Hello,

We sell household appliances in Vietnam and want to add a robot vacuum cleaner that also mops. Our buyers live in humid flats with tiled floors, a few rugs and plenty of long hair. They want to start it from a phone or by hand and leave it alone. We plan on 60,000 a year.

It has to go under sofas, so it may be at most 85 mm high and 360 mm across, soft bristles aside, and weigh no more than 3 kg. One charge should last 1.5 hours on hard floors at normal suction. At full power we want 3,000 Pa with the inlet closed.

It should travel at 0.25 m/s or more in orderly rows, sweep right up to the skirting board, cross door sills of 12 mm and stop at stairs. People will lean a hand on the middle of its top; allow for 200 N.

It must hold at least 300 ml of dust and 240 ml of water. Both are to be emptied or filled without turning the robot over. It must not leave a wet patch where it parks. Hair must come out of its brushes with a screwdriver at most, and without opening the body.

Please keep to our existing dock and adapter. The dock has two contacts, 66 mm apart, which touch the robot from below near its front edge. It supplies 19 V at 0.6 A and sends infrared homing beams at 38 kHz. The adapter must also plug straight into the robot; its plug is 5.5 x 2.1 mm. The product has to pass IEC 60335-2-2.

Kind regards

---

## What the floor asks of it

I assume a mass of 2.65 kg, or 26 N: about 4 N on a front caster and 11 N on each of two drive wheels.

- **Sill:** a 65 mm wheel meets a 12 mm edge 25 mm ahead of its axle. 11 N x 25 mm = 0.28 N m per wheel.
- **Hand:** (200 + 26) / 2 = 113 N per drive wheel, if the caster takes nothing.
- **Energy:** fan 8 W, roller 5, wheels 3.6, side brushes 1.6, electronics and pump 2.8. That is 21 W, or 32 Wh in 1.5 h.

## Fitting everything under a sofa

| Question | Taken | Rejected | Why |
|---|---|---|---|
| Finding its way | gyro, wheel encoders, infrared | lidar turret | some 20 mm of turret on a 76 mm body makes 96 mm |
| Fan | ahead of the roller, with a duct over it | behind the dust bin | it takes about 125 ml from the bay; winning that back costs 7 of the 9 mm of height left |
| Emptying | bin and tank in one cassette, out at the rear | containers under a top flap | the flap cuts the deck that carries the hand, and drips from the tank fall into the body |
| Wetting the cloth | pump presses air into the tank | wicks | they go on feeding on the dock |

The height adds up from the floor: roller tunnel to 42 mm, duct from 43 to 64, deck from 71, lid to 76. The body is a 320 mm circle, so it can turn on the spot 5 mm from a wall.

## Wheels that hang and climb

A wheel on a vertical slide needs guides longer than its travel, out in the dust. I use an arm that swings round its own motor, 60 mm ahead of the axle. It drops 26 degrees, which is 26 mm, and the motor stays where it is. The spring pulls (90 - 67.7) mm x 0.78 N/mm = 17.4 N on a 24 mm lever, so it presses the wheel down with 7 N.

Drive torque also pushes the arm down. The arm stays on its stop up to 11 x 60 - 17.4 x 24 = 242 N mm. That is above the rated 0.2 N m but below the sill's 0.28.

| Axis | Needs | Has |
|---|---|---|
| Wheel | 0.28 N m on a sill | 61:1 gives 0.2 N m at 88 rpm; the 0.7 A limit gives 11.2 mN m x 61 x 0.66 = 0.45 N m |
| Side brush | about 0.03 N m | 37:1 gives 0.035 N m at 150 rpm |
| Roller | about 0.04 N m | 7.1:1 gives 0.04 N m at 1,200 rpm; cut off near 0.2 |
| Fan | 0.008 N m | 18 W at 22,000 rpm, from a 25 W motor |

At 0.45 N m the last wheel stage carries 0.45 / 0.014 = 32 N. On 4 mm of face at module 0.8 that is about 29 MPa in the PA6 pinion (form factor 0.35). Under the leaning hand the 6 mm axle sees 77 MPa at its clip groove; even tripled for the notch, that is under the steel's yield of about 400 MPa.

## Getting dirt and hair into the bin

The 38 x 150 mm roller has two soft blades and 32 tufts. It sweeps dirt rearward up a rubber lip and through a 70 x 15 mm port into the bin. A flap shuts the port when the bin is out. Mesh, foam and a pleated filter follow, then the duct and fan. The 60 mm impeller's tip runs at 69 m/s, and half of density times speed squared is 2.9 kPa. The last 0.1 kPa must come from the volute.

Each side brush reaches 92 + 74 = 166 mm from the centre line, 5 mm past the rubber strip.

## Water only when it moves

Four duckbill valves open at 2 kPa. A full tank, 45 mm deep, gives 0.45 kPa, so they stay shut until the pump runs. A 0.4 mm bleed hole in the tank's top lets out air that warms. At 2 kPa it passes at most 58 m/s x 0.126 mm2 = 0.44 l/min, and the pump gives 0.5. A drop in the hole gives way at 8 x 0.072 N/m / 0.4 mm = 1.44 kPa; with the water's 0.45 that is 1.89, still under 2. The 3 mm cloth has 2.4 mm of room, so the robot's tail presses it on the floor.

## Feeling walls and edges

The bumper moves 4 mm. Two sprung levers push it out, and each lifts the block from a light gate after about 2 mm. Seven infrared boards look ahead and sideways; those at the nose and flanks also hear the dock. Four drop sensors watch the front edge and two, beside the mop plate, the way back. A switch in each wheel cover tells when a wheel hangs.

## Materials and processes at 60,000 a year

This volume pays for moulds almost everywhere.

| Pieces | Material | Process |
|---|---|---|
| Chassis, battery door | PC-ABS V0, for the battery's sake | injection moulding |
| Top shell, bumper | PC-ABS | injection moulding with slides |
| Lid, inset, button, bumper window | PC | injection moulding |
| Wheel arms, impeller, shroud | PA6-GF30 | injection moulding |
| Tank, bin, tray, mop plate, ducts, covers, wheel hubs | ABS | injection moulding |
| Gears | acetal and PA6 | injection moulding |
| Levers, latch, roller caps, bearing block | acetal | injection moulding |
| Tyres; brush arms | TPU; TPE | overmoulding |
| Roller core, blades, pickup lip | ABS, TPE, EPDM | extrusion |
| Wheel axles | 11SMnPb30 | turning, milled flats |
| Caster stem and pin | C10C | cold heading |
| Charging pads | brass C260 | stamping |
| Filler plug, air nozzle | silicone | pressed in a mould |
| Gaskets; brush seals; mop cloth | foam; felt; fabric | die cutting |
| Springs | stainless 304 | coiling |

Moulded walls are mostly 2 to 2.5 mm and lean by 0.6 to 1 degree. Where mould halves shut on each other beside an opening, the faces lean by 4 degrees. Slides draw the shell's grilles and the ports in the chassis' bay wall. The tank's bleed hole is drilled after moulding.

## Bought parts, boards and wires

I buy the motors, fan motor, air pump, bearings, filter, switches, drop sensors and screws, and a waterproof mat that comes in the box but isn't in the model yet. The pack is 4S 18650, 14.4 V x 2.6 Ah = 37 Wh. All drives at their limits take 6.4 A and the rest 0.4 A, under the pack's 8 A.

One main board, with controller, gyro and radio, lies flat in the front half with sockets along its edges. The wheel leads run to the motors' tails, close to the pivot, where the arm's full swing moves them by only 9 mm. The pack's lead has a loop of 80 mm, so that pack and plug come out through the door.

## Building and servicing it

Brush units, roller drive, fan and wheel modules are built aside and lowered into the chassis. The fan comes down 1.6 mm ahead of its place and is pushed back onto its gasket. Wheel covers go on next, and the springs are hooked on through their windows. Caster, levers and boards follow. The top shell takes six screws from below, then the bumper slides on.

The roller comes out behind a snap-in frame, the caster pulls out, and each side brush has one screw. A drive wheel comes off only with the top and its cover removed.

## Check against the brief

| Target | Verdict |
|---|---|
| 360 mm across, 85 mm high | met: 321 wide and 325 long over the rubber strip, 76 high |
| 3 kg | to be tested; estimate 2.65 kg |
| Start by phone or by hand | by hand met, with a home and a power key under one button; by phone to be tested |
| 1.5 h on hard floors | to be tested; 37 / 21 = 1.8 h. With every drive at rated load, 50 W, about 0.7 h |
| 3,000 Pa | not shown: the impeller's 2.9 kPa falls short, and the volute's share is to be tested. Without it the fan needs more speed or a larger impeller |
| 0.25 m/s | met: 0.30 m/s at rated torque |
| Orderly rows | to be tested; the gyro drifts |
| Up to the skirting | to be tested. Over the rubber strip the half width is 160.7 mm; with a gap of 5 mm the skirting stands at 165.7, and the bristles reach 166. With 6 mm less they would end about 1 mm inside the strip. Whether the robot follows the wall that closely, and the drag of the longer bristles, are to be tested |
| 12 mm sill | to be tested. Torque suffices, but the tyre's lugs must grip the edge, and a hard push can jack up the body and trip the lift switch; the robot then backs off. A narrow sill also touches the underside, only 10 mm up, between caster and wheels, and takes weight off them; a higher floor or a ramp there has to be worked out before release |
| Stairs | to be tested. Forward, the front sensors lead the caster by only 11 mm, or 0.04 s at 0.30 m/s. The braking distance has to be worked out; if it is longer, the sensors must move ahead. Backward, the two sensors beside the mop plate look down 51 mm behind the drive wheels' axle; without them the robot could back over an edge and fall on someone. At 0.30 m/s they leave 51 / 300 = 0.17 s for stopping |
| 200 N on top | to be tested. The bay's front wall ends 0.2 mm under the deck and takes most of it; the front half is less well propped, and its sag toward the duct, only 0.5 mm under a screw of the button board, must be calculated |
| 300 ml dust, 240 ml water | met: about 330 ml, counting the room beside the filter, and 270 ml, of which about 255 ml fills before air is shut in under the tank's top |
| Emptied and filled upright | met: the cassette slides out at the rear, with the filler on its top |
| No wet patch | to be tested. Air trapped in the tank would gain 1.7 kPa when it warms by 5 K; with the water's 0.45 that is 2.15 kPa, and the valves would weep. The bleed hole keeps the sum to 1.89 kPa even with a drop in it. Whether the pump outruns the hole, whether a drop in it gives way before the weakest valve does, with only 2 - 1.89 = 0.11 kPa between them, whether lime shuts it and whether water splashes out of it on sills are to be tested. The damp cloth also stays down, so the thin waterproof mat from the box must lie under the robot wherever it charges. The mat is 400 mm wide, (400 - 252) / 2 = 74 mm more than the cloth on either side, and pale, so that the drop sensors see it. The dock stands on it too, which keeps the contacts at their height |
| Hair out of the brushes | met: one screw for each side brush, none for the roller |
| Dock and adapter | interfaces met: pads 66 mm apart, 38 kHz receivers, 5.5 x 2.1 jack. Charging to be tested: 0.59 A x 16.8 V = 9.9 W leaves only 1.5 W of the supply's 11.4 W for losses and electronics; if they take more, the charging current must come down |
| IEC 60335-2-2 | to be tested |
| Humid flats | not shown: damp weakens the PA6 gears, so their tooth fatigue at 29 MPa has to be worked out, and whether the boards need lacquer |

I accept two more compromises. The roller's tunnel is fixed and does not follow the floor. Filtered air leaves through the body without a duct of its own. A third point stays open: the mop plate must be taken off by hand before the robot cleans rugs. With rugs about, nobody can then start it and leave it alone. That need is missed, and a lift for the mop would take a drive and room from the tank. Nor does anything keep the wet cloth off a rug. So I ask the buyer: may rugs be taken up while it mops, and have a run of their own? If not, the lift, its drive and a way to tell rugs from tiles have to be worked out.

The model that follows has no such lift. The buyer's answer on rugs holds up its release, since a lift would alter moulded parts.

design.py (build123d, millimetres) builds the pieces and their assembly, and ends with product, the parts list, where each made piece names the folder of its shop programs. Its other words: bodies: what moves as one, the first standing still; joins: how the copies of a body hold; joints: a tree, each at 0 in the pose drawn; stops: copies that meet at the end of a range; couples: gears, screws, belts and cables; followers: pushed along until they touch; rolls: how it runs on the floor; springs: their two ends; cables: drawn only; order: each copy with the way it comes from, and how far; show: about six seconds of the product at work; along: threaded on before the wire is fixed; limbs: a latch, tab or flap that bends as part of its piece; yearly: how many are made in a year; spec: the ratings, loads, sizes and flows of such a product; drives: what moves each axis. Part 1 of 4:

FILE: design.py
"""Robot vacuum and mop. +y is forward, +x its right side; bearings round the body count from +x."""

import functools
import math

from build123d import *


# Body
R, H = 160, 76
SKIRT_Z = 16  # lower edge of the side wall
WALL, THIN = 2.5, 2  # shells; small mouldings
SKIN_DRAFT, DRAFT = 1, 0.6
RIM_CHAMFER = 1.7
FLOOR_Z = 10  # floor clearance
FLOOR_TOP = FLOOR_Z + WALL
LID_R, LID_T = 152, 2.5
LID_Z = H - LID_T
DECK_Z = LID_Z - WALL
SINK = 1  # how far a rib or boss starts inside the wall that carries it
ROOT_R, RIB_R = 1.2, 0.7  # inside corners of the chassis' walls, and of ribs and slim posts
GATE_W, GATE_DEEP = 8, 0.8  # pockets in which the vestige of a neighbour's gate lies free
SHUT_DRAFT = 4  # edges of a window, where the mould's halves shut on each other

# Inset and button
INSET_TIP, INSET_FRONT, INSET_HALF, INSET_KNEE, INSET_BLEND = 15, 33, 39.5, 41, 36
BUTTON_Y, BUTTON_D, BUTTON_TRAVEL = 55, 38, 0.3
BUTTON_FLOAT = 0.4  # room over its flange, so that no tolerance holds a key down
KEY_PITCH, KEY_BOARD_Z, KEY_BOARD_T, KEY_H = 20, 66.3, 1.2, 1.6
KEY_SCREWS = [(side * 27, BUTTON_Y) for side in (1, -1)]
LAMP_Y = 134  # the Wi-Fi lamp under the tinted inset

# Bumper
BUMPER_Y, BUMPER_WALL, BUMPER_LIP_R = 4, 3, 153  # it stands ahead of the body by its travel
CHEVRON_Z, CHEVRON_TIP, CHEVRON_TOP, CHEVRON_FOOT, CHEVRON_GAP = 46, -20, 0, 2, 5
WINDOW_Z, WINDOW_TIP, WINDOW_CORNER, WINDOW_T, WINDOW_SEAT = (29, 68), -7, 7, 2, 1.8
STRIP_Z, STRIP_END, STRIP_PROUD, STRIP_SEAT = (23.5, 27.5), 11, 1, 1.2
APERTURE_Z, APERTURE_HALF, APERTURE_Y = (34, 63), 68, (15, 115)
BUMPER_BOSS_R, BUMPER_BOSS_H, BUMPER_BOSSES = 155.4, 10, (14, 52, 128, 166)
RETAINER_R, RETAINER_T, RETAINER_ARC = 149.4, 2.2, (1.5, 58)  # the nose stays free for sills
PEG_X, PEG_Y = 149.5, (10, 17)  # guide pegs of the retainer
LEDGE_R, LEDGE_Z = 155.4, 73.3  # the bumper's lip rides on it
SHELF_Z, SHELF_ARC, RUNNER_X, RUNNER_R = (18.7, 20.7), (56, 124), (19, 29), 147
MULLION_R, MULLION_T, MULLION_Z = 154.4, 1.6, (30, 67)

# Grilles and switch panel
PANEL_WAY, GRILLE_END, GRILLE_SHORT, GRILLE_STEP = 25, 39, 17.5, 1.4  # degrees behind the axle
GRILLE_Z, GRILLE_PITCH, GRILLE_STARTS = 22.5, 8, (4, 6.5, 9, 9, 7, 5)
HOLE_W, HOLE_H, GROOVE_DEPTH = 4, 4.2, 0.4
PANEL_W, PANEL_H, PANEL_Z, PANEL_FLOOR, PANEL_OFFSET = 42, 23, 34, 153, -7
PANEL_WINDOW = (-92, -53.4)  # along y, under the panel's rim

# Rear bay and cassette
BAY_HALF, BAY_TOP, BAY_CORNER = 119.6, 66, 4
BAY_Y, BAY_WALL, BAY_BEND = -35, 3.2, 1.5
TANK_HALF, WING_Y, SLIDE_GAP = 93, -101, 0.5
TANK_Z, TANK_TOP, TANK_FRONT = SKIRT_Z + THIN, BAY_TOP - SLIDE_GAP, -37
BIN_HALF, BIN_FRONT, BIN_REAR, BIN_TOP = 75.6, -37.5, -123.8, 53
INLET_W, INLET_H, INLET_Z = 70, 15, 30.5
OUTLET_W, OUTLET_H = 68, 6
TRAY_T, FILTER_W, FILTER_L, FILTER_T, PREFILTER_T, MESH_T, FILTER_Y = 1.5, 100, 50, 9, 3, 0.4, -90
FILTER_GAP, FILTER_SEAL_T = 1.4, 2
BIN_WALL, RIM_SEAL_T, RIM_SEAL_GAP = 1.8, 1.5, 1  # each rim seal is squeezed by a third
BIN_ROOT_R = 0.8  # inside corners of bin, tray and lid
BIN_GATE = (0, (BIN_FRONT + BIN_REAR) / 2)
TRAY_Z = BIN_TOP + RIM_SEAL_GAP
TRAY_TOP = TRAY_Z + TRAY_T
OUTLET_Z = TRAY_TOP + RIM_SEAL_GAP
CLASP_T, CLASP_GAP, CLASP_CATCH_Z, CLASP_BAR, CLASP_BARB = 1.3, 0.15, 43, 3.5, 1
CLASPS = [(0, 36, BIN_REAR, -1), (57, 14, BIN_FRONT, 1), (-57, 14, BIN_FRONT, 1)]  # x, width, the wall's y and the way it faces
DETENT_X, DETENT_Z, DETENT_BARB = (47, 53), 30, 0.8
NOTCH_HALF, NOTCH_DEEP, NOTCH_Z = 22, 13.5, 35
LATCH_HALF, LATCH_Y, LATCH_Z, LATCH_TRAVEL, LATCH_DEEP = 13.9, -151.2, 38, 3.6, 10
CUP_HALF, CUP_Z, HOOK_HALF = 10, (40, 59), 8
FILLER, FILLER_D, PLUG_T = (37, -137), 12, 1.6
BLEED, BLEED_D = (-87.5, -55), 0.4  # lets out air that warms; a drop in it gives way before the drip valves do
PLUG_TAB, PLUG_STUD, STUD_D = (-19, 5), (21, 2), 3.6  # from the filler
DIRECTOR_H = 0.35  # the ridge that melts in the tank's weld
AIR_PORT, MAGNET_AT, VALVE_SEAT = (-84, 57), (84, -44), 3.8
DRIPS = [(side * x, y) for x, y in ((83, -70), (28, -134)) for side in (1, -1)]
MOP_R, MOP_HALF, MOP_FRONT = 146, 125, -44
MOP_Z, CLOTH_T, TAPE_T = 2.4, 3, 1  # the cloth is thicker than its room, so the robot's tail presses it on the floor
TAPES, TAPE_SIZE = [(60, -57), (-60, -57), (0, -112)], (90, 20)
MOP_HOOK, MOP_HOOK_W, MOP_BARB, MOP_CATCH_Z = (45, -86), 8, 0.6, 14.5

# Fastening
PILOT, BOSS_D, CLEAR = 2.3, 6, 3.2  # for 2.9 tapping screws
SMALL_PILOT, SMALL_BOSS, SMALL_CLEAR = 1.7, 4.6, 2.4  # for 2.2 tapping screws
SHELL_POSTS = [(side * x, y) for x, y in ((72, 70), (146, -18), (108, -86)) for side in (1, -1)]
POST_Z = 45
PIN_D, PIN_SEAT, PIN_BORE, PIN_FLOOR = 2, 2.05, 2.2, 0.8  # each gear pin lies greased between two blind holes
TIGHT = 0.08  # press fits in holes that are moulded to 0.04

# Drive wheels and suspension
TRACK, TYRE_D, TYRE_W, RIM_D, LUGS = 220, 65, 16, 56, 22
AXLE_Z = TYRE_D / 2
ARM, DROP = 60, 26
ARM_X, ARM_DEEP = 119.5, 14  # inboard face and width of the gearbox
WHEEL_STAGES = [(0.5, 12, 28), (0.5, 12, 40), (0.6, 14, 44), (0.8, 14, 35)]  # module, pinion, wheel
LANE_A, LANE_B = (2.75, 6.25), (7.25, 11.25)
ARM_SCREWS = [(x, side * y) for x, y in ((-15, 11.8), (-50, 14.8)) for side in (1, -1)]
TUBE_D, JOURNAL_D, STUB_D = 30, 28, 6
AXLE_D, AXLE_FLAT, AXLE_TIP_D, AXLE_IN = 6, 2.2, 4, -14
LUG_UP, LUG_R, SPRING_X, ANCHOR_Y, SPRING_PIN_D = 24, 3.5, 127, -26, 4
SPRING_TILT = 5.2  # at this angle the spring slides in over its anchor
WELL_X, WELL_Y, OPENING_Y = (97, 136.8), (-37, 77.8), -33  # the floor's edge clears the swinging tyre by 2.6
HOOD_TOP, HOOD_STEP, HOOD_WINDOWS, GUSSET_H = 69.5, 64, [(-34, -8), (18, 65)], 9
HOOD_EARS = [(92.2, 43.3), (141.6, 2), (118, -41.8)]
LIFT_SWITCH, LIFT_SWITCH_T, LIFT_HOLES, LIFT_PINS = (110, 43.2, 52.5), 5.8, [(3.25, -0.8), (-3.25, -0.8)], (-5.08, 0, 5.08)
PLUNGER_Y, PLUNGER_TRAVEL = (0.4, 5.4), 2
LIFT_SCREWS = [(LIFT_SWITCH[0] + x, LIFT_SWITCH[1] + y) for x, y in LIFT_HOLES]
WHEEL_MOTOR = (24.4, 31, 17)  # 370 size: diameter, length, pitch of its two M3 holes

# Caster
CASTER_Y, CASTER_D, CASTER_W, TRAIL = 125, 18, 12, 7
FORK_D, FORK_TOP, STEM_D, CASTER_BOSS_TOP = 35, 26, 4, 38
SKID_Z, NOSE_R, NOSE_ARC = 3, 140, (72, 108)  # the nose's ramp and the fork's skids lift the front onto a sill

# Side brushes
BRUSH_AT, BRUSH_REACH, BRUSH_ARMS = (92, 97), 74, (0, 120, 240)
BRUSH_ARM_R, BRUSH_ARM_W, TUFT_ROOT_D, TUFT_ROOT_R = 16, 4, 2.2, 10  # the arms end short of the drop sensors' tubes
BRUSH_RAKE, RAKE_Z = 9, 9  # the tufts point down by this angle, from this height on the axis
HUB_R, HUB_Z, HUB_LAND, NECK_D, NECK_TOP = (3.6, 12), (4.3, 9.3), 0.8, 9, 11.7
BRUSH_POSE = (30, 30)  # right, left; drawn with the tufts within the body's width and length, and clear of a hanging wheel
BRUSH_STAGES = [(0.5, 12, 40)] * 3
BRUSH_LEVELS, BRUSH_FACE, BRUSH_CASE_TOP, BRUSH_WAY = (28, 24.5, 21), 3, 33.5, 212
BRUSH_CASE_Z, BRUSH_BOSS_D = 18.5, 11.4
BRUSH_MOTOR = (32, 19.5, 17)  # 500 size, two M2 holes
SQUARE = 5  # across the flats of the brush shafts and the roller's peg

# Roller
ROLLER_Y, ROLLER_D, ROLLER_L, CORE_D, CORE_BORE, GUARD_T = -10, 38, 150, 20, 10, 3
ROLLER_Z = ROLLER_D / 2
TUFTS, TUFT_PITCH, TUFT_TWIST, TUFT_D, TUFT_SEAT = 16, 8.8, 6, 3, 3.5
TUNNEL_X, TUNNEL_Y, TUNNEL_TOP = (-80.5, 77), (-32.6, 11.6), 40
ROLLER_STAGES = [(0.6, 12, 32), (0.6, 17, 32), (0.6, 17, 24)]
ROLLER_LEVELS, ROLLER_FACE, DRIVE_X, DRIVE_DEEP, DRIVE_RISE = (11.4, 7.9, 4.4), 3, 79.6, 16.7, 42
DRIVE_EARS = [(37.6, 36), (-26, 22)]  # y and z of their seats
DRIVE_EAR_X, DRIVE_PIN_Z = 85.5, 1.6
ROLLER_MOTOR = (27.7, 38, 16)  # 385 size, two M2.5 holes
BLOCK, BLOCK_X = 12, (-86, -77)
HOOK_X, HOOK_W, HOOK_FRONT, HOOK_REAR, BARB = 50, 6, 18.4, -37.5, 0.7
HOOK_ARM, HOOK_ARM_T, HOOK_SLIT = 17, 2, 1.3

# Fan
FAN_AT, IMPELLER_D, EYE_D, BLADES, BLADE_H = (-26, 54), 60, 24, 9, 6
VOLUTE_R, VOLUTE_Z, VOLUTE_TOP, IMPELLER_Z = (32, 39), 28.5, 43, 32.8
DUCT_TOP, DUCT_HALF, DUCT_MOUTH = 62, 38, -30.3
FAN_EARS = [(13, 36), (-20, 99), (-72.5, 45)]
GROMMET_Z, GROMMET_H, SPACER_L, SPACER_FLANGE = 26.5, 6, 5.3, 0.5
FAN_BOLTS, FAN_BOLT_R = (90, 210, 330), 10
PUMP_AT, PUMP_D, SLEEVE_D, SLEEVE_WALL, SLEEVE_L = (-82, 27), 15, 18, 1.75, 16

# Electrics
BATTERY_X, BATTERY_Y, PACK_Z, PACK_H, BATTERY_TOP = (22, 62), (42, 114), 14.9, 37.6, 52.5
NICHE_X, NICHE_Y, NICHE_TOP, CONNECTOR = 10.5, (52, 95), 20.5, (10, 25, 7)  # the pack's plug lies behind the door
DOOR_SCREWS, DOOR_T, CUSHION_T = [(13.5, 101), (70.5, 51)], 2.2, 4
BOARD_Z, BOARD_T, BOARD_HALF, BOARD_Y = 59, 1.6, 78, (78, 138)
BOARD_SCREWS = [(side * x, y) for x, y in ((56, 90), (30, 108)) for side in (1, -1)]
PAD_X, PAD_Y, PAD_W, PAD_T, PAD_BEND, PAD_RELIEF, TAB_W, TAB_H = 33, 124, 15, 0.5, 0.5, 1.5, 6, 7
CLIFFS, CLIFF_R, CLIFF_SIZE, DROP_SENSOR_H, REED_Z = (38, 66, 114, 142, 201, 339), 141.5, (7, 16), 9, 62.5  # the last two sensors watch the way back, beside the mop plate
EYES, EYE_R, EYE_Z, EYE_SIZE = (12.5, 38, 72, 90, 108, 142, 167.5), 148.3, 34, (16, 22)
WALL_EYES, OBSTACLE_EYES, NOSE_EYE = EYES[::6], EYES[1:3] + EYES[4:6], EYES[3]
FENCE_R, FENCE_TOP, FLANGE_Z = (150, 152.4), 52, (16.3, 18.6)
FENCE_GAPS = [(-2, 8.2), (17, 33.5), (56.5, 63.5), (77.5, 84), (96, 102.5), (116.5, 123.5), (146.5, 163), (171.8, 182)]  # bearings
LEVER_AT, LEVER_Z, LEVER_T, LEVER_TIP_R, LEVER_WAY = (30, 134), 30.5, 4, 3, 60
LEVER_POST_D, LEVER_TOP = 6.2, 43.5
LEVER_SPRING_Y, LEVER_SPRING_X, FLAG_AT = 120, (8, 28), (51, 126)


# ---------------------------------------------------------------- sketches and features


def polar(radius, angle, centre=(0, 0)):
    return (centre[0] + radius * math.cos(math.radians(angle)), centre[1] + radius * math.sin(math.radians(angle)))


def skin(z, inset=0):
    """Radius of the side wall at a height."""
    return R - inset - (z - SKIRT_Z) * math.tan(math.radians(SKIN_DRAFT))


def both(points):
    return [(side * x, y) for side in (1, -1) for x, y in points]


def rect(x0, x1, y0, y1, corner=0):
    with BuildSketch() as shape:
        with Locations(((x0 + x1) / 2, (y0 + y1) / 2)):
            Rectangle(abs(x1 - x0), abs(y1 - y0))
        if corner:
            fillet(shape.vertices(), corner)
    return shape.sketch


def disc(d, *centres):
    with BuildSketch() as shape:
        with Locations(*(centres or [(0, 0)])):
            Circle(d / 2)
    return shape.sketch


def oval(width, height, centre):
    with BuildSketch() as shape:
        with Locations(centre):
            SlotOverall(width, height)
    return shape.sketch


def poly(points, corner=0):
    """A polygon; corner is one radius for all corners, or a radius for each."""
    turn = sum(a[0] * b[1] - a[1] * b[0] for a, b in zip(points, [*points[1:], points[0]]))
    with BuildSketch() as shape:
        Polygon(*(points if turn > 0 else points[::-1]), align=None)
        for point, radius in zip(points, corner if isinstance(corner, list) else [corner] * len(points)):
            if radius:
                fillet(shape.vertices().sort_by_distance((*point, 0))[0], radius)
    return shape.sketch


def hull(*circles):
    """The taut outline round circles (x, y, radius), listed anticlockwise."""
    pairs = list(zip(circles, [*circles[1:], circles[0]]))
    ways = [math.degrees(math.atan2(b[1] - a[1], b[0] - a[0]) - math.acos((a[2] - b[2]) / math.dist(a[:2], b[:2]))) for a, b in pairs]
    with BuildSketch() as shape:
        with BuildLine():
            for (a, b), before, way in zip(pairs, [ways[-1], *ways], ways):
                ThreePointArc(*(polar(a[2], before + share * ((way - before) % 360), a) for share in (0, 0.5, 1)))
                Line(polar(a[2], way, a), polar(b[2], way, b))
        make_face()
    return shape.sketch


def merged(*shapes, less=(), within=None):
    with BuildSketch() as shape:
        for one in shapes:
            add(one)
        for one in less:
            add(one, mode=Mode.SUBTRACT)
        if within:
            add(within, mode=Mode.INTERSECT)
    return shape.sketch


def pair(shape):
    """The shape and its twin on the left side."""
    return merged(shape, shape.mirror(Plane.YZ))


def around(shape, angles):
    return merged(*(shape.rotate(Axis.Z, angle) for angle in angles))


def drafted(sketch, start, end, angle=DRAFT, plane=Plane.XY):
    """The sketch, laid at start along the plane's normal and extruded to end, narrowing by the draft."""
    base, solids = plane.offset(start), []
    for face in sketch.faces():
        solid = Solid.extrude(base * face, plane.z_dir * (end - start))
        sides = [side for side in solid.faces() if abs(side.normal_at().dot(plane.z_dir)) < 0.5]
        solids.append(solid.draft(sides, base, math.copysign(1, end - start) * angle) if angle else solid)
    return solids


def boss(sketch, start, end, angle=DRAFT, plane=Plane.XY):
    add(drafted(sketch, start, end, angle, plane))


def pocket(sketch, start, end, angle=DRAFT, plane=Plane.XY):
    add(drafted(sketch, start, end, angle, plane), mode=Mode.SUBTRACT)


def pad(sketch, start, end, plane=Plane.XY):
    extrude(plane.offset(start) * sketch, end - start, dir=plane.z_dir)


def pierce(sketch, start, end, plane=Plane.XY):
    extrude(plane.offset(start) * sketch, end - start, dir=plane.z_dir, mode=Mode.SUBTRACT)


def bore(d, points, mouth, end, lead=0.3):
    """A straight hole with a chamfer at its mouth."""
    pierce(disc(d, *points), mouth, end)
    pocket(disc(d + 2 * lead, *points), mouth, mouth + math.copysign(lead + 0.1, end - mouth), 45)


def pilot(d, points, mouth, end, grip=9):
    """Hole for a tapping screw: straight where it grips, tapered beyond."""
    knee = mouth + math.copysign(min(grip, abs(end - mouth)), end - mouth)
    pierce(disc(d, *points), mouth, knee)
    if abs(end - knee) > 1:
        pocket(disc(d, *points), knee, end)


def spin(points, arc=(0, 360), centre=(0, 0), mode=Mode.ADD, corner=0):
    """Revolves a section of (radius, z) points about an upright axis."""
    plane = Plane((*centre, 0), (*polar(1, arc[0]), 0), (*polar(1, arc[0] - 90), 0))
    return revolve(plane * poly(points, corner), Axis((*centre, 0), (0, 0, 1)), arc[1] - arc[0], mode=mode)


def sharp_edges(part, inside=True):
    """The edges of a part's inside corners, or of its outside ones."""
    sides, found = {}, ShapeList()
    for face in part.faces():
        for edge in face.edges():
            sides.setdefault(edge, []).append(face.normal_at(edge @ 0.5))
    for edge, normals in sides.items():
        turn = normals[0].cross(normals[-1]).dot(edge % 0.5)
        if (-turn if inside else turn) > 0.5:
            found.append(edge)
    return found


def rounded_room(room, radius, mouth):
    """The room of a pocket with its corners rounded, all but those of its mouth at that height."""
    with BuildPart() as rounded:
        add(room)
        fillet(sharp_edges(rounded.part, False).filter_by(lambda edge: abs((edge @ 0.5).Z - mouth) > 0.01), radius)
    return rounded.part


def band(z0, z1, outer, inner):
    """Section of a strip of the side wall, between two depths under its skin."""
    return [(skin(z0, inner), z0), (skin(z0, outer), z0), (skin(z1, outer), z1), (skin(z1, inner), z1)]


def facing(angle, centre=(0, 0)):
    """An upright plane whose normal points out along a bearing; its y is the height."""
    return Plane((*centre, 0), (*polar(1, angle + 90), 0), (*polar(1, angle), 0))


ALONG_X = Plane.YZ  # sketch in y and z
ALONG_Y = Plane.XZ  # sketch in x and z; offsets count rearward
BUMPER_AT, CENTRE = (0, BUMPER_Y), [(0, 0)]
FAR = 200


# ---------------------------------------------------------------- shell, lid and button


def chevron(shift, way):
    """All that lies ahead of (1) or behind (-1) the pointed seam between shell and bumper."""
    seam = [(CHEVRON_FOOT, 0), (CHEVRON_FOOT, SKIRT_Z - 0.5), (CHEVRON_TIP, CHEVRON_Z), (CHEVRON_TOP, LID_Z), (CHEVRON_TOP, H + 4)]
    return poly([*((y + shift, z) for y, z in seam), (way * FAR, H + 4), (way * FAR, 0)])


def bay_mouth(gap=0):
    lean = (BAY_TOP - SKIRT_Z) * math.tan(math.radians(SKIN_DRAFT))
    right = [(BAY_HALF - gap + lean / 5, SKIRT_Z - 10), (BAY_HALF - gap - lean, BAY_TOP - gap)]
    return poly([*right, *((-x, z) for x, z in right[::-1])], [0, BAY_CORNER - gap, BAY_CORNER - gap, 0])


def behind_axle(angle):
    return -R * math.sin(math.radians(angle))


def grille(side):
    """Grooves and triangular holes, seen from the side. The switch panel cuts the right grille short."""
    grooves, holes = [], []
    for row, start in enumerate(GRILLE_STARTS):
        z = GRILLE_Z + row * GRILLE_PITCH
        end = GRILLE_SHORT if side > 0 and z < PANEL_Z + PANEL_H / 2 + 4 else GRILLE_END
        front, rear, slant = behind_axle(start - 0.8), behind_axle(end), math.copysign(HOLE_W / 4, z - CHEVRON_Z)
        grooves.append(poly([(front - slant, z - 0.4), (rear, z - 0.4), (rear, z + HOLE_H + 0.4), (front + slant, z + HOLE_H + 0.4)]))
        for k in range(int((end - start - 1.3) / GRILLE_STEP) + 1):
            angle, up = start + 0.4 + k * GRILLE_STEP, (k + (z < CHEVRON_Z)) % 2
            y, half = behind_axle(angle), HOLE_W / 2 * math.cos(math.radians(angle))
            base, tip = (z, z + HOLE_H) if up else (z + HOLE_H, z)
            holes.append(poly([(y - half, base), (y + half, base), (y, tip)]))
    return Sketch(grooves), Sketch(holes)


def panel_outline(grow=0):
    return rect(PANEL_OFFSET - PANEL_W / 2 - grow, PANEL_OFFSET + PANEL_W / 2 + grow, PANEL_Z - PANEL_H / 2 - grow, PANEL_Z + PANEL_H / 2 + grow, 3 + grow)


def make_top_shell():
    seat = LID_R + 0.3
    with BuildPart() as grooves:
        for side in (1, -1):
            pad(grille(side)[0], side * BAY_HALF, side * FAR, ALONG_X)
        spin(band(SKIRT_Z, H, GROOVE_DEPTH, 40), mode=Mode.SUBTRACT)
    with BuildPart() as shell:
        # Rim and skirt of the rear half
        spin([(seat, DECK_Z), (seat, H), (skin(H, RIM_CHAMFER), H), (skin(H - RIM_CHAMFER), H - RIM_CHAMFER), (R, SKIRT_Z), (R - WALL, SKIRT_Z), (skin(DECK_Z, WALL), DECK_Z)], (175, 365))
        pierce(chevron(0, 1), -FAR, FAR, ALONG_X)
        pierce(bay_mouth(), 60, FAR, ALONG_Y)
        # Deck, with the bumper's ledge and a light shield round its front half
        pad(disc(2 * seat), DECK_Z, LID_Z)
        spin([(150, DECK_Z + SINK), (150, LEDGE_Z), (LEDGE_R, LEDGE_Z), (LEDGE_R, DECK_Z), (seat, DECK_Z), (seat - 0.1, 65), (150.6, 65), (150.5, DECK_Z)], (-1, 181))
        # Grilles and the switch panel's window
        add(grooves.part, mode=Mode.SUBTRACT)
        for side in (1, -1):
            pierce(grille(side)[1], side * BAY_HALF, side * FAR, ALONG_X)
        pierce(rect(*PANEL_WINDOW, PANEL_Z - PANEL_H / 2 - 0.15, PANEL_Z + PANEL_H / 2 + 0.15, 2.5), BAY_HALF, FAR, ALONG_X)
        # Screw posts, and the ribs that hold the cassette down
        boss(disc(BOSS_D + 0.4, *SHELL_POSTS), DECK_Z + SINK, POST_Z)
        pilot(PILOT, SHELL_POSTS, POST_Z, DECK_Z - 2)
        boss(pair(merged(rect(83, 84.6, -126, -40), rect(28, 29.6, -148, -40))), DECK_Z + SINK, BAY_TOP - 0.2)
        boss(merged(*(rect(-83.5, 83.5, y - 0.8, y + 0.8) for y in (-60, -90, -120)), *(rect(-55, 55, y - 0.8, y + 0.8) for y in (-10, 20))), DECK_Z + SINK, DECK_Z - 4)
        pocket(rect(12, 41, BOARD_Y[0] - 3, BOARD_Y[0] + 19, 2), DECK_Z, DECK_Z + 0.85)  # room over the power sockets
        pierce(disc(GATE_W), LID_Z - GATE_DEEP, LID_Z)  # under the lid's gate
        # Button opening, bosses of its board and the lamp hole
        boss(disc(SMALL_BOSS, *KEY_SCREWS), DECK_Z + SINK, KEY_BOARD_Z + KEY_BOARD_T)
        pierce(merged(disc(SMALL_PILOT, *KEY_SCREWS), disc(BUTTON_D + 0.5, (0, BUTTON_Y)), disc(5, (0, LAMP_Y))), KEY_BOARD_Z, H)
        pierce(rect(-1.7, 1.7, BUTTON_Y + BUTTON_D / 2 - 1, BUTTON_Y + BUTTON_D / 2 + 2), DECK_Z, H)
    return shell.part


def tongue(grow=0):
    right = [(INSET_HALF + grow, INSET_KNEE), (INSET_FRONT + grow - 0.5, R)]
    points = [(0, INSET_TIP - grow), *right, *((-x, y) for x, y in right[::-1])]
    return poly(points, [0.6, INSET_BLEND, 0, 0, INSET_BLEND])


def make_lid():
    with BuildPart() as lid:
        pad(disc(2 * LID_R), 0, LID_T)
        chamfer(lid.edges().sort_by(Axis.Z)[-1], 0.4)
        pierce(tongue(0.15), 0, LID_T)
    return lid.part


def make_inset():
    """The tinted window over the Wi-Fi lamp, which also frames the button."""
    with BuildPart() as inset:
        pad(merged(tongue(), within=disc(2 * LID_R)), 0, LID_T)
        with Locations((0, BUTTON_Y, LID_T)):
            CounterSinkHole(BUTTON_D / 2 + 0.25, BUTTON_D / 2 + 1, counter_sink_angle=90)
    return inset.part


def make_button():
    """Its origin lies on the deck's underside."""
    top, foot, keys = H - DECK_Z, -BUTTON_FLOAT - 1.2, [(0, side * KEY_PITCH / 2) for side in (1, -1)]
    with BuildPart() as button:
        boss(disc(BUTTON_D), -BUTTON_FLOAT, top)
        chamfer(button.edges().sort_by(Axis.Z)[-1], 0.4)
        # Flange, a key against turning and two plungers
        pad(disc(BUTTON_D + 5), foot, -BUTTON_FLOAT)
        pad(rect(-1.4, 1.4, BUTTON_D / 2 - 1, BUTTON_D / 2 + 1.6), -BUTTON_FLOAT, 1.8)
        pocket(disc(BUTTON_D - 3.4), foot, top - 1.8)
        boss(disc(2.2, *keys), top - 1, KEY_BOARD_Z + KEY_BOARD_T + KEY_H + 0.4 - DECK_Z)
    return button.part


ROCKER_U, JACK_U = PANEL_OFFSET - 7, PANEL_OFFSET + 12


def make_switch_panel():
    """Drawn facing +x, with the body's axis as its origin."""
    with BuildPart() as rim:
        boss(panel_outline(2), R - 8, R + 4, 1, ALONG_X)
        spin(band(SKIRT_Z, H, -1.4, 0), (-30, 30), mode=Mode.INTERSECT)
    with BuildPart() as panel:
        boss(panel_outline(), R + 3, PANEL_FLOOR - THIN, 1, ALONG_X)
        spin(band(SKIRT_Z, H, -10, -0.7), (-30, 30), mode=Mode.SUBTRACT)
        add(rim.part)
        pocket(panel_outline(-1.6), R + 3, PANEL_FLOOR, 1, ALONG_X)
        pierce(merged(rect(ROCKER_U - 9.46, ROCKER_U + 9.46, PANEL_Z - 6.32, PANEL_Z + 6.32), disc(8.1, (JACK_U, PANEL_Z))), PANEL_FLOOR - THIN, PANEL_FLOOR, ALONG_X)
    return panel.part


# ---------------------------------------------------------------- bumper


def window_outline(grow=0):
    low, high = WINDOW_Z[0] - grow, WINDOW_Z[1] + grow
    return poly([(FAR, low), (FAR, high), (WINDOW_CORNER - grow, high), (WINDOW_TIP - 1.3 * grow, CHEVRON_Z), (WINDOW_CORNER - grow, low)])


def bumper_band(outline, outer, inner):
    """The part of the bumper's wall that lies within an outline seen from the side."""
    with BuildPart() as strip:
        spin(band(SKIRT_Z, H, outer, inner), (-20, 200), BUMPER_AT)
        extrude(ALONG_X * outline, FAR, both=True, mode=Mode.INTERSECT)
    return strip.part


BUMPER_SCREWS = [polar(BUMPER_BOSS_R, angle, BUMPER_AT) for angle in BUMPER_BOSSES]


def make_bumper():
    lip = LEDGE_Z + 0.2
    with BuildPart() as bumper:
        spin([(BUMPER_LIP_R, lip), (BUMPER_LIP_R, H), (skin(H, RIM_CHAMFER), H), (skin(H - RIM_CHAMFER), H - RIM_CHAMFER), (R, SKIRT_Z), (R - BUMPER_WALL, SKIRT_Z), (skin(lip, BUMPER_WALL), lip)], (-20, 200), BUMPER_AT)
        pierce(chevron(CHEVRON_GAP, -1), -FAR, FAR, ALONG_X)
        # Bosses for the retainer and the sensors' apertures
        boss(disc(SMALL_BOSS + 0.2, *BUMPER_SCREWS), SKIRT_Z + BUMPER_BOSS_H, SKIRT_Z)
        pocket(disc(SMALL_PILOT + 0.1, *BUMPER_SCREWS), SKIRT_Z, SKIRT_Z + BUMPER_BOSS_H - 1.5)
        pierce(rect(*APERTURE_Y, *APERTURE_Z, 3), -FAR, FAR, ALONG_X)
        pierce(rect(-APERTURE_HALF, APERTURE_HALF, *APERTURE_Z, 3), 0, -FAR, ALONG_Y)
        # A shelf shuts the gap under the nose, and its two runners carry the nose on the chassis' flange
        spin([(BUMPER_LIP_R, SHELF_Z[0]), (R - THIN, SHELF_Z[0]), (R - THIN, SHELF_Z[1]), (BUMPER_LIP_R, SHELF_Z[1])], SHELF_ARC, BUMPER_AT)
        pad(merged(pair(rect(*RUNNER_X, 0, FAR)), less=[disc(2 * RUNNER_R, BUMPER_AT)], within=disc(2 * (BUMPER_LIP_R + SINK), BUMPER_AT)), *SHELF_Z)
        # A mullion shades each of the nose's two dock receivers from the other's side
        pad(rect(-MULLION_T / 2, MULLION_T / 2, BUMPER_Y + MULLION_R, BUMPER_Y + R - 1.5), *MULLION_Z)
        # Seats of the window and the rubber strip
        add(bumper_band(window_outline(0.15), -2, WINDOW_SEAT), mode=Mode.SUBTRACT)
        add(bumper_band(rect(STRIP_END - 0.1, FAR, STRIP_Z[0] - 0.1, STRIP_Z[1] + 0.1), -2, STRIP_SEAT), mode=Mode.SUBTRACT)
    return bumper.part


def make_bumper_window():
    with BuildPart() as window:
        add(bumper_band(window_outline(), WINDOW_SEAT - WINDOW_T, WINDOW_SEAT))
    return window.part


def make_bumper_strip():
    with BuildPart() as strip:
        add(bumper_band(rect(STRIP_END, FAR, *STRIP_Z), -STRIP_PROUD, STRIP_SEAT))
    return strip.part


def make_right_retainer():
    """Reaches under the chassis' flange."""
    low = SKIRT_Z - RETAINER_T
    with BuildPart() as retainer:
        spin([(RETAINER_R, low), (R - 2, low), (R - 0.6, SKIRT_Z - 0.8), (R - 0.6, SKIRT_Z), (RETAINER_R, SKIRT_Z)], RETAINER_ARC, BUMPER_AT)
        pad(rect(PEG_X, PEG_X + 2.8, *PEG_Y), SKIRT_Z, SKIRT_Z + 2.8)
        pierce(disc(SMALL_CLEAR, *BUMPER_SCREWS), low, SKIRT_Z)
    return retainer.part


LEVER_TIP = polar(skin(LEVER_Z + LEVER_T, BUMPER_WALL) - LEVER_TIP_R, LEVER_WAY, BUMPER_AT)
LEVER_SPRING_Z = LEVER_Z + LEVER_T / 2


def make_right_lever():
    """Pushes the bumper out."""
    x, y = LEVER_AT
    elbow, top = (68, 123), LEVER_Z + LEVER_T
    with BuildPart() as lever:
        arms = [hull((x, y, 2.5), (*FLAG_AT, 2)), hull((*FLAG_AT, 2.6), (*elbow, 2)), hull((*elbow, 2.4), (*LEVER_TIP, 1.8)), rect(x - 2, x + 1.5, LEVER_SPRING_Y - 3, y)]
        outline = merged(*arms, disc(10, LEVER_AT), disc(2 * LEVER_TIP_R, LEVER_TIP))
        pad(outline, LEVER_Z, top)
        boss(disc(9.8, LEVER_AT), top, LEVER_TOP)
        pocket(disc(LEVER_POST_D + 0.2, LEVER_AT), LEVER_Z, LEVER_TOP)
        boss(rect(FLAG_AT[0] - 0.9, FLAG_AT[0] + 0.9, FLAG_AT[1] - 2.3, FLAG_AT[1] + 1.1), top - SINK, BOARD_Z - 4.5)
        pad(rect(LEVER_SPRING_X[1] - 6, x, LEVER_SPRING_Y - 1.4, LEVER_SPRING_Y + 1.4), LEVER_SPRING_Z - 1.2, LEVER_SPRING_Z + 1.2)
    return lever.part


def mirrored(part, plane=Plane.YZ):
    with BuildPart() as twin:
        mirror(part, about=plane)
    return twin.part


def make_left_retainer():
    return mirrored(make_right_retainer())


def make_left_lever():
    return mirrored(make_right_lever())


# ---------------------------------------------------------------- chassis


def well_outline(inset=0):
    """Outside of the wall round a wheel module, less an inset."""
    (x0, x1), (y0, y1), slant = WELL_X, WELL_Y, 0.42 * inset
    return poly([(x0 + inset, y0 + inset), (x1 - inset, y0 + inset), (x1 - inset, 65.5 - slant), (124.5 - slant, y1 - inset), (x0 + inset, y1 - inset)], [9 - inset, 4 - inset, 0, 0, 4 - inset])


def half_bearings():
    """Cuts the seats of an arm's journal and stub in the walls of a right-hand well or cover."""
    return [*drafted(disc(JOURNAL_D + 0.25, (ARM, AXLE_Z)), WELL_X[0] - 1, WELL_X[0] + 4, 0, ALONG_X), *drafted(disc(STUB_D + 0.25, (ARM, AXLE_Z)), WELL_X[1] - 4, WELL_X[1] + 1, 0, ALONG_X)]


def tunnel(grow=0, start=FLOOR_Z):
    """The roller's room, with the pocket of its bearing block."""
    with BuildPart() as room:
        boss(rect(TUNNEL_X[0] - grow, TUNNEL_X[1] + grow, TUNNEL_Y[0] - grow / 3, TUNNEL_Y[1] + grow), start, TUNNEL_TOP + grow)
        fillet(room.edges().group_by(Axis.Z)[-1].sort_by(Axis.Y)[-1], ROLLER_D / 2 + 1 + grow)
        half = BLOCK / 2 + 0.35 + grow
        boss(rect(BLOCK_X[0] - 5.5 - grow, TUNNEL_X[0] + 1, ROLLER_Y - half, ROLLER_Y + half), start, ROLLER_Z + BLOCK / 2 + 0.1 + grow)
    return room.part


def battery_bay(grow=0):
    return rect(BATTERY_X[0] - grow, BATTERY_X[1] + grow, BATTERY_Y[0] - grow, BATTERY_Y[1] + grow, 3 + grow)


def plug_niche(grow=0, front=NICHE_Y[1]):
    return rect(NICHE_X - grow, BATTERY_X[0] + 8, NICHE_Y[0] - grow, front + grow, 2 + grow)


def door_outline(grow=0):
    ears = [hull((x, y, 5.5 + grow), (sum(BATTERY_X) / 2, y, 5.5 + grow)) for x, y in DOOR_SCREWS]
    return merged(battery_bay(1.4 + grow), plug_niche(1.1 + grow, DOOR_SCREWS[0][1]), *ears)


def peg_slot():
    """The room in which the roller's peg passes the tunnel's end wall."""
    return drafted(rect(TUNNEL_X[1] - 2, DRIVE_X + 1, ROLLER_Y - 6, ROLLER_Y + 6), FLOOR_Z, ROLLER_Z + 5, SHUT_DRAFT)[0]


def rooted(walls, radius=ROOT_R, level=FLOOR_TOP):
    """Walls that stand on a level of the chassis, rounded where they meet it and each other."""
    with BuildPart() as standing:
        pad(disc(2 * FAR), level - WALL, level - 0.02)
        add(walls)
        fillet(sharp_edges(standing.part), radius)
        split(bisect_by=Plane.XY.offset(level))
    return standing.part


def upstand(sketch, top, radius=ROOT_R, level=FLOOR_TOP):
    """A wall, rib or post with a rounded root."""
    add([rooted(wall, radius, level) for wall in drafted(sketch, level - SINK, top)])


def brush_place(side, z=0):
    """Frame of a side brush's gearbox: x points to its gears."""
    return Pos(side * BRUSH_AT[0], BRUSH_AT[1], z) * Rot(0, 0, BRUSH_WAY if side > 0 else 180 - BRUSH_WAY)


BRUSH_EARS = [polar(19.5, 100), polar(19.5, -100), (27, 0)]
BRUSH_SCREWS = both([polar(math.hypot(x, y), BRUSH_WAY + math.degrees(math.atan2(y, x)), BRUSH_AT) for x, y in BRUSH_EARS])
CASTER_AT, CASTER_WELL_D = (0, CASTER_Y), FORK_D + 2.4
FRONT_RIM = [(147, FLOOR_Z), (148.8, FLOOR_TOP), (148.9, FLANGE_Z[0])]
REAR_SLOPE = [(147, FLOOR_Z), (R - WALL - 0.3, SKIRT_Z + 0.5)]
RAIL_X, RAIL_TOP = 89.5, SKIRT_Z - 0.2


def pad_slots(relief=0):
    """Slots for the charging pads' tabs; the relief clears their bends."""
    half = PAD_W / 2 + 0.15
    return pair(merged(*(rect(PAD_X + side * half, PAD_X + side * (half - PAD_T - 0.3 - relief), PAD_Y - TAB_W / 2 - 0.15, PAD_Y + TAB_W / 2 + 0.15) for side in (1, -1))))


def outlet_port(grow=0):
    """It starts above the filter tray, on whose edge the gasket seals."""
    return rect(-OUTLET_W / 2 - grow, OUTLET_W / 2 + grow, OUTLET_Z - grow, OUTLET_Z + OUTLET_H - 0.5 + grow, 2 + grow)


def bay_ports():
    """Dust inlet, air outlet and the pump's nozzle, through the bay's front wall."""
    return merged(oval(INLET_W, INLET_H, (0, INLET_Z)), outlet_port(), disc(6, AIR_PORT))


def gate_pocket():
    """In the bay's front wall; the tank's floor butts against this wall, and the vestige of its gate lies free here."""
    return rect(-GATE_W, GATE_W, SKIRT_Z - 1, TANK_Z + 1, 1)


def sensor_fence():
    """Stands on the flange, with a rounded root."""
    ledge, inner, outer = FLANGE_Z[1], FENCE_R[0], FENCE_R[1] - 0.1
    lean, toe = (FENCE_TOP - ledge) * math.tan(math.radians(DRAFT)), RIB_R + 0.2
    section = [(inner - toe, ledge - SINK), (inner - toe, ledge - 0.02), (inner, ledge - 0.02), (inner + lean, FENCE_TOP)]
    section += [(inner + outer - r, z) for r, z in section[::-1]]
    gaps = [poly([polar(r, angle) for r, angle in ((FAR / 2, start), (FAR, start), (FAR, end), (FAR / 2, end))]) for start, end in FENCE_GAPS]
    with BuildPart() as fence:
        spin(section, (0, 180), corner=[0, 0, RIB_R, 0, 0, RIB_R, 0, 0])
        pocket(merged(*gaps), ledge - SINK, FENCE_TOP, -DRAFT)
        split(bisect_by=Plane.XY.offset(ledge))
    return fence.part

def make_chassis():
    root, rim = FLOOR_TOP - SINK, REAR_SLOPE[1][0]
    ledge, shoulder = FLANGE_Z[1], LEVER_Z - 0.1
    with BuildPart() as chassis:
        # Floor: a flanged front half behind the bumper, a dished rear half inside the skirt
        spin([(0, FLOOR_Z), *FRONT_RIM, (FENCE_R[1], FLANGE_Z[0]), (FENCE_R[1], ledge), (147.9, ledge), (146.7, ledge - 1.2), (146.6, FLOOR_TOP), (0, FLOOR_TOP)], (0, 180), corner=[0] * 8 + [ROOT_R, 0])
        spin([(0, FLOOR_Z), (rim, FLOOR_Z), (rim, 19.3), (rim - 2.2, 19.3), (rim - 2.2, 18), (146, FLOOR_TOP), (0, FLOOR_TOP)], (180, 360))
        pierce(rect(-FAR, FAR, -FAR, WING_Y + SLIDE_GAP), RAIL_TOP, H)
        # The flange follows the bumper forward, so that the retainers lie 3 under it all along; it is notched for the bumper's bosses
        notches = [rect(x - 2.9, x + 2.9, 0, FAR) for x, _ in BUMPER_SCREWS]
        flange = merged(disc(2 * FENCE_R[1], BUMPER_AT), less=[disc(2 * FENCE_R[0]), *notches], within=rect(-BUMPER_SCREWS[0][0], BUMPER_SCREWS[0][0], 0, FAR))
        pad(flange, *FLANGE_Z)
        # Backing of the nose's ramp
        spin([(NOSE_R - 4, root), (148, root), (148, ledge - 0.1), (NOSE_R - 4, FLOOR_TOP - 0.3)], (NOSE_ARC[0] - 1.5, NOSE_ARC[1] + 1.5))
        # Walls and rails of the rear bay, and the outside of the roller's tunnel
        inner, wing = TANK_HALF + SLIDE_GAP, WING_Y + SLIDE_GAP
        right = [(inner, BAY_Y), (inner, wing), (117, wing), (117, wing + 3), (inner + 3, wing + 3), (inner + 3, BAY_Y + BAY_WALL)]
        bends = [BAY_BEND, BAY_BEND + 3, 0, 0, BAY_BEND, BAY_BEND + 3]
        bay = poly([*right, *((-x, y) for x, y in right[::-1])], bends + bends[::-1])
        add(rooted([*drafted(bay, root, DECK_Z - 0.2, 0.55), tunnel(THIN + 0.3, root)]))
        boss(pair(rect(RAIL_X + 0.2, RAIL_X + 2, -120, BAY_Y - 5)), root, RAIL_TOP)
        # Floor ribs, and cups for the shell's screws
        upstand(merged(rect(-68, 76, 24, 25.6), rect(-62, BATTERY_X[0] - 1, 80, 81.6), rect(2, 3.6, 25, CASTER_Y - 19.5)), FLOOR_TOP + 6, RIB_R)
        upstand(disc(11.4, *SHELL_POSTS), POST_Z)
        spin([*REAR_SLOPE, (rim + 2, REAR_SLOPE[1][1]), (rim + 2, FLOOR_Z - 1), (147, FLOOR_Z - 1)], (180, 360), mode=Mode.SUBTRACT)
        pierce(merged(rect(-RAIL_X, RAIL_X, -FAR, HOOK_REAR), merged(rect(-FAR, FAR, -FAR, wing - 0.3), less=[disc(306)])), 0, H)
        # Sensor fence, open at the wheel covers, levers, runners and sensors, with a slot for each board
        add(sensor_fence())
        pierce(merged(rect(-R, R, 0, R), less=[disc(2 * FENCE_R[1]), flange]), ledge, ledge + RIB_R)
        half = EYE_SIZE[0] / 2
        boss(around(merged(rect(146.8, 151, half - 1.5, half + 1.7), rect(146.8, 151, -half - 1.7, -half + 1.5)), EYES), ledge - 1.5, FENCE_TOP - 4)
        pocket(around(rect(146, 155, -half + 1.4, half - 1.4), EYES), FENCE_TOP + 1, EYE_Z + 1)
        pierce(around(rect(EYE_R - 0.25, EYE_R + BOARD_T, -half - 0.2, half + 0.2), EYES), EYE_Z, FENCE_TOP)
        pierce(pair(rect(PEG_X - 0.5, R, PEG_Y[0] - BUMPER_Y - 0.05, PEG_Y[1] + 0.05)), FLANGE_Z[0], FLANGE_Z[1])
        # Wheel wells, with the lower half bearings, the springs' anchors and the covers' bosses
        upstand(pair(merged(well_outline(-0.2), less=[well_outline(THIN + 0.2)])), AXLE_Z)
        spin([*FRONT_RIM, (R, FLANGE_Z[0]), (R, FLOOR_Z)], (10, 170), mode=Mode.SUBTRACT)
        add([seat for right in half_bearings() for seat in (right, right.mirror(Plane.YZ))], mode=Mode.SUBTRACT)
        upstand(pair(rect(SPRING_X - 2.8, SPRING_X + 2.8, ANCHOR_Y - 6, ANCHOR_Y + 3)), AXLE_Z + LUG_UP - 4.2, RIB_R)
        boss(disc(SPRING_PIN_D, *both([(SPRING_X, ANCHOR_Y)])), AXLE_Z + LUG_UP - 5, AXLE_Z + LUG_UP + 3.5)
        (ax, ay), (bx, by), (cx, cy) = HOOD_EARS
        ties = [rect(ax, WELL_X[0] + 1, ay - 0.9, ay + 0.9), rect(WELL_X[1] - 1, bx, by - 0.9, by + 0.9), rect(cx - 0.9, cx + 0.9, cy, WELL_Y[0] + 1), rect(SPRING_X - 1, SPRING_X + 1, WELL_Y[0] + 1, ANCHOR_Y - 5)]
        boss(pair(merged(*ties)), root, AXLE_Z - 1)
        upstand(disc(BOSS_D + 0.2, *both(HOOD_EARS)), AXLE_Z, RIB_R)
        x0, x1 = WELL_X[0] + 3, WELL_X[1] - 2.4
        pierce(pair(poly([(x0, OPENING_Y), (x0 + 20, OPENING_Y), (x0 + 20, -21), (x1, -21), (x1, 60), (ARM_X - 1, 60), (ARM_X - 1, 41), (x0, 41)], 2)), FLOOR_Z, FLOOR_TOP + ROOT_R)
        # Roller tunnel
        add([rounded_room(tunnel(), ROOT_R, FLOOR_Z), peg_slot()], mode=Mode.SUBTRACT)
        pierce(merged(rect(DRIVE_X - 0.2, DRIVE_X + DRIVE_DEEP + 0.3, ROLLER_Y - 8.5, ROLLER_Y + 11), pair(rect(HOOK_X - HOOK_W / 2 - 0.3, HOOK_X + HOOK_W / 2 + 0.3, HOOK_FRONT - 2.6, HOOK_FRONT))), FLOOR_Z, FLOOR_TOP + ROOT_R)
        pierce(bay_ports(), -BAY_Y - 6, -BAY_Y + 1, ALONG_Y)
        pierce(gate_pocket(), -BAY_Y - GATE_DEEP, -BAY_Y, ALONG_Y)
        for y, z in DRIVE_EARS:
            upstand(disc(BOSS_D + 0.4, (DRIVE_EAR_X, y)), z, RIB_R)
            pilot(PILOT, [(DRIVE_EAR_X, y)], z, FLOOR_TOP)
        # Battery box, with the niche of its plug, and the rebate and screw sockets of its door
        plinth = FLOOR_TOP + 1
        upstand(door_outline(1.8), plinth, RIB_R)
        add(rooted([*drafted(battery_bay(2.3), root, BATTERY_TOP + THIN), *drafted(plug_niche(THIN), root, NICHE_TOP + THIN)], RIB_R, plinth))
        boss(disc(12.4, *DOOR_SCREWS), root, 16.5)
        upstand(disc(SMALL_BOSS, *DOOR_SCREWS), 22, RIB_R, 16.5)
        for outline, top in ((battery_bay(0.3), BATTERY_TOP), (plug_niche(), NICHE_TOP)):
            add(rounded_room(drafted(outline, FLOOR_Z, top), ROOT_R, FLOOR_Z), mode=Mode.SUBTRACT)
        door_gate = Pos(sum(BATTERY_X) / 2, BATTERY_Y[1] + 1.4) * rect(-GATE_W / 2, GATE_W / 2, -GATE_DEEP, GATE_DEEP, 0.5)
        pierce(merged(door_outline(0.2), door_gate), FLOOR_Z, FLOOR_Z + DOOR_T)
        pocket(disc(8.8, *DOOR_SCREWS), FLOOR_Z, 14.5)
        pierce(merged(disc(SMALL_PILOT, *DOOR_SCREWS)), 14.5, 22)
        pierce(rect(NICHE_X + 0.6, BATTERY_X[0] - 2.8, NICHE_Y[0] + 0.6, NICHE_Y[0] + 12, 1.5), NICHE_TOP, NICHE_TOP + THIN)
        # Caster well, with the seats of the levers' springs on its roof
        roof = FORK_TOP + COLLAR_T
        upstand(disc(CASTER_WELL_D + 2 * THIN, CASTER_AT), roof + WALL)
        boss(disc(9, CASTER_AT), roof + SINK, CASTER_BOSS_TOP)
        x, y = LEVER_SPRING_X[0], LEVER_SPRING_Y
        boss(pair(merged(rect(x - 1.7, x + 4, y - 4.4, y + 4.4), less=[rect(x, x + 5, y - 2.75, y + 2.75)])), roof + SINK, LEVER_SPRING_Z + 3)
        add(rounded_room(drafted(disc(CASTER_WELL_D, CASTER_AT), FLOOR_Z, roof), ROOT_R, FLOOR_Z), mode=Mode.SUBTRACT)
        bore(STEM_D + 0.2, [CASTER_AT], roof, CASTER_BOSS_TOP, 0.5)
        pocket(disc(STEM_D + 1, CASTER_AT), CASTER_BOSS_TOP, CASTER_BOSS_TOP - 0.8, 30)
        # Ramp under the nose, which runs through the well's wall too
        spin([(NOSE_R, FLOOR_Z), (R, FLOOR_Z), (R, FLANGE_Z[0]), (149, FLANGE_Z[0])], NOSE_ARC, mode=Mode.SUBTRACT)
        # Posts of the levers, side brushes, fan and main board, and the pump's cup
        upstand(disc(8.2, *both([LEVER_AT])), shoulder)
        boss(disc(LEVER_POST_D, *both([LEVER_AT])), shoulder, LEVER_TOP + 0.2)
        upstand(disc(SMALL_BOSS + 0.2, *BRUSH_SCREWS), BRUSH_CASE_TOP - THIN, RIB_R)
        boss(disc(BRUSH_BOSS_D + 3.6, *both([BRUSH_AT])), root, FLOOR_TOP + 2.5)
        upstand(disc(7, *FAN_EARS), GROMMET_Z, RIB_R)
        tall = [(x, y) for x, y in BOARD_SCREWS if x < 0]
        upstand(disc(7.4, *tall), BOARD_Z - 7)
        upstand(disc(SMALL_BOSS + 0.2, *(at for at in BOARD_SCREWS if at not in tall)), BOARD_Z, RIB_R, BATTERY_TOP + THIN)
        upstand(disc(SMALL_BOSS + 0.3, *tall), BOARD_Z, RIB_R, BOARD_Z - 7)
        upstand(disc(PUMP_D + 6.4, PUMP_AT), FLOOR_TOP + SLEEVE_L)
        pocket(disc(PUMP_D + 2.4, PUMP_AT), FLOOR_TOP, FLOOR_TOP + SLEEVE_L, -DRAFT)
        # Screw holes and cores
        pocket(disc(7.4, *SHELL_POSTS), FLOOR_Z, POST_Z - WALL)
        pocket(disc(4, *tall), FLOOR_Z, BOARD_Z - 9)
        pierce(disc(CLEAR, *SHELL_POSTS), POST_Z - WALL, POST_Z)
        pocket(disc(4.2, *both([LEVER_AT])), FLOOR_Z, shoulder - THIN)
        for points, mouth, end in ((both(HOOD_EARS), AXLE_Z, FLOOR_TOP), (both([LEVER_AT]), LEVER_TOP + 0.2, shoulder + THIN), (FAN_EARS, GROMMET_Z, FLOOR_TOP)):
            pilot(PILOT, points, mouth, end, 10)
        pilot(SMALL_PILOT, BRUSH_SCREWS, BRUSH_CASE_TOP - THIN, FLOOR_TOP)
        pierce(disc(SMALL_PILOT, *BOARD_SCREWS), BOARD_Z - 5.6, BOARD_Z)
        # Openings of the brush shafts, drop sensors and charging pads
        deep, wide = (size / 2 + 0.15 for size in CLIFF_SIZE)
        cliff = rect(CLIFF_R - deep, CLIFF_R + deep, -wide, wide, 1.6)
        pocket(disc(BRUSH_BOSS_D + 0.25, *both([BRUSH_AT])), FLOOR_TOP + 2.5, FLOOR_Z)
        pierce(merged(around(cliff, CLIFFS), pad_slots()), FLOOR_Z, FLOOR_TOP)
        for z in (FLOOR_Z, FLOOR_TOP - PAD_BEND):
            pierce(pad_slots(PAD_BEND), z, z + PAD_BEND)
    return chassis.part


def make_battery_door():
    with BuildPart() as door:
        pad(door_outline(), FLOOR_Z, FLOOR_Z + DOOR_T)
        boss(disc(8.4, *DOOR_SCREWS), FLOOR_Z + SINK, 14.5)
        boss(merged(*(rect(x - 0.6, x + 0.6, BATTERY_Y[0] + 3, BATTERY_Y[1] - 3) for x in (BATTERY_X[0] + 8, BATTERY_X[1] - 8))), FLOOR_Z + SINK, PACK_Z - 0.4)
        pocket(disc(5.4, *DOOR_SCREWS), FLOOR_Z, 13)
        pierce(disc(SMALL_CLEAR, *DOOR_SCREWS), 13, 14.5)
    return door.part


def make_battery_cushion():
    """Presses the pack against the roof of its box."""
    with BuildPart() as cushion:
        pad(rect(BATTERY_X[0] + 11, BATTERY_X[1] - 11, BATTERY_Y[0] + 6, BATTERY_Y[1] - 6, 2), 0, CUSHION_T)
    return cushion.part


def charging_pad(section):
    """Its face lies on z = 0."""
    half = PAD_W / 2
    with BuildPart() as plate:
        pad(section, -TAB_W / 2, TAB_W / 2, ALONG_Y)
        pad(rect(PAD_RELIEF - half, half - PAD_RELIEF, -half, half, 1), 0, PAD_T)
    return plate.part


def pad_loop(height):
    half = PAD_W / 2
    return merged(rect(-half, half, 0, height, PAD_BEND + PAD_T), less=[rect(PAD_T - half, half - PAD_T, PAD_T, height - PAD_T, PAD_BEND)])


def charging_pad_blank():
    """As stamped: its two tabs stand straight, to go up through the floor."""
    return charging_pad(merged(pad_loop(2 * TAB_H), within=rect(-PAD_W, PAD_W, -1, TAB_H)))


def make_charging_pad():
    """As fitted: its tabs are folded down on the floor's inside."""
    height, outer = WALL + 2 * PAD_T, PAD_BEND + PAD_T
    end = PAD_W / 2 - outer - (TAB_H - height + outer - math.pi / 2 * (PAD_BEND + PAD_T / 2))
    return charging_pad(merged(pad_loop(height), less=[rect(-end, end, height / 2, TAB_H)]))


# ---------------------------------------------------------------- gears

PROFILE_SHIFT, BACKLASH = 0.3, 0.16  # in modules


def teeth(module, count, shift):
    """Involute teeth of 20 degrees with round roots, the first on +x."""
    pitch = module * count / 2
    base, root, tip = pitch * math.cos(math.radians(20)), pitch - module * (1.25 - shift), pitch + module * (1 + shift)
    involute = lambda angle: math.tan(angle) - angle
    thick = module * (math.pi / 2 + 2 * shift * math.tan(math.radians(20)) - BACKLASH / 2)
    half = lambda radius: math.degrees(thick / 2 / pitch + involute(math.radians(20)) - involute(math.acos(min(base / radius, 1))))
    fillet_top = root + module / 4
    foot = base if base > fillet_top + 0.1 else fillet_top
    radii, edges = (foot, (foot + tip) / 2, tip), []
    for k in range(count):
        at = 360 * k / count
        rise, fall = ([polar(radius, at + side * half(radius)) for radius in radii[::-side]] for side in (-1, 1))
        after = at + 360 / count
        gap = [polar(fillet_top, at + half(foot)), polar(root, (at + after) / 2), polar(fillet_top, after - half(foot))]
        edges += [Edge.make_three_point_arc(*rise), Edge.make_line(rise[-1], fall[0]), Edge.make_three_point_arc(*fall)]
        edges += [Edge.make_three_point_arc(*gap), *(Edge.make_line(a, b) for a, b in ((fall[-1], gap[0]), (gap[-1], polar(foot, after - half(foot)))) if foot > fillet_top)]
    return Sketch([Face(Wire(edges))])


def pinion_of(stage):
    return teeth(stage[0], stage[1], PROFILE_SHIFT)


def wheel_of(stage):
    return teeth(stage[0], stage[2], -PROFILE_SHIFT)


def span(stage):
    return stage[0] * (stage[1] + stage[2]) / 2


def ratio(stages):
    return math.prod(wheel / pinion for _, pinion, wheel in stages)


def phases(stages, centres, last=0):
    """The turn of each shaft, from the motor's to the output's, at which all teeth mesh."""
    turns = [last]
    for (_, pinion, wheel), a, b in list(zip(stages, centres, centres[1:]))[::-1]:
        way = math.degrees(math.atan2(a[1] - b[1], a[0] - b[0]))
        turns.insert(0, way + 180 - 180 / pinion + (way - turns[0]) * wheel / pinion)
    return [turn % 360 for turn in turns]


def step_gear(driven, driving, face, length):
    """A wheel on z = 0 with the next stage's pinion above it."""
    web, hub = driven[0] * (driven[2] / 2 - 1.55) - 1.5, driving[0] * (driving[1] / 2 + 1.3) + 0.4
    with BuildPart() as gear:
        pad(wheel_of(driven), 0, face)
        if web - hub > 1.2:
            pocket(merged(disc(2 * web), less=[disc(2 * hub)]), face, 1.8, 3)
        pad(pinion_of(driving), face, length)
        bore(PIN_BORE, CENTRE, 0, length)
    return gear.part


def motor_pinion(stage, face, shaft):
    with BuildPart() as pinion:
        pad(pinion_of(stage), 0, face)
        bore(shaft - TIGHT, CENTRE, 0, face)  # on the shaft's knurl
    return pinion.part


# ---------------------------------------------------------------- wheel modules
# A module's frame has its origin on the pivot, x forward and z outboard.

WHEEL_SHAFTS = [(-sum(map(span, WHEEL_STAGES[:k])), 0) for k in range(5)]
WHEEL_PINS, AXLE_AT = WHEEL_SHAFTS[1:4], WHEEL_SHAFTS[4]
LANE_SPAN = LANE_B[1] - LANE_A[0]
ARM_END_R, BUSH_Z, TIP_BUSH_Z = 18, (-1.4, 2.6), (11.4, 14.4)
CLIP_D, CLIP_GROOVE = 5, (2.7, 3.5)  # DIN 6799 5: it keeps the axle from working inboard
AXLE_FLATS, AXLE_CHAMFER = [(AXLE_IN, BUSH_Z[0] - 0.6), (CLIP_GROOVE[1], LANE_B[1])], 0.3
AXLE_TAP, AXLE_DRILL, AXLE_CORE = 7, 9, 2.5  # M3 for the wheel's screw


def arm_outline(inset=0):
    return hull((1.5, -9, 5 - inset), (1.5, 9, 5 - inset), (*AXLE_AT, ARM_END_R - inset))


def flatted(d, flat):
    return merged(disc(d), within=rect(-d, flat, -d, d))


def make_wheel_pinion():
    return motor_pinion(WHEEL_STAGES[0], 4, 2)
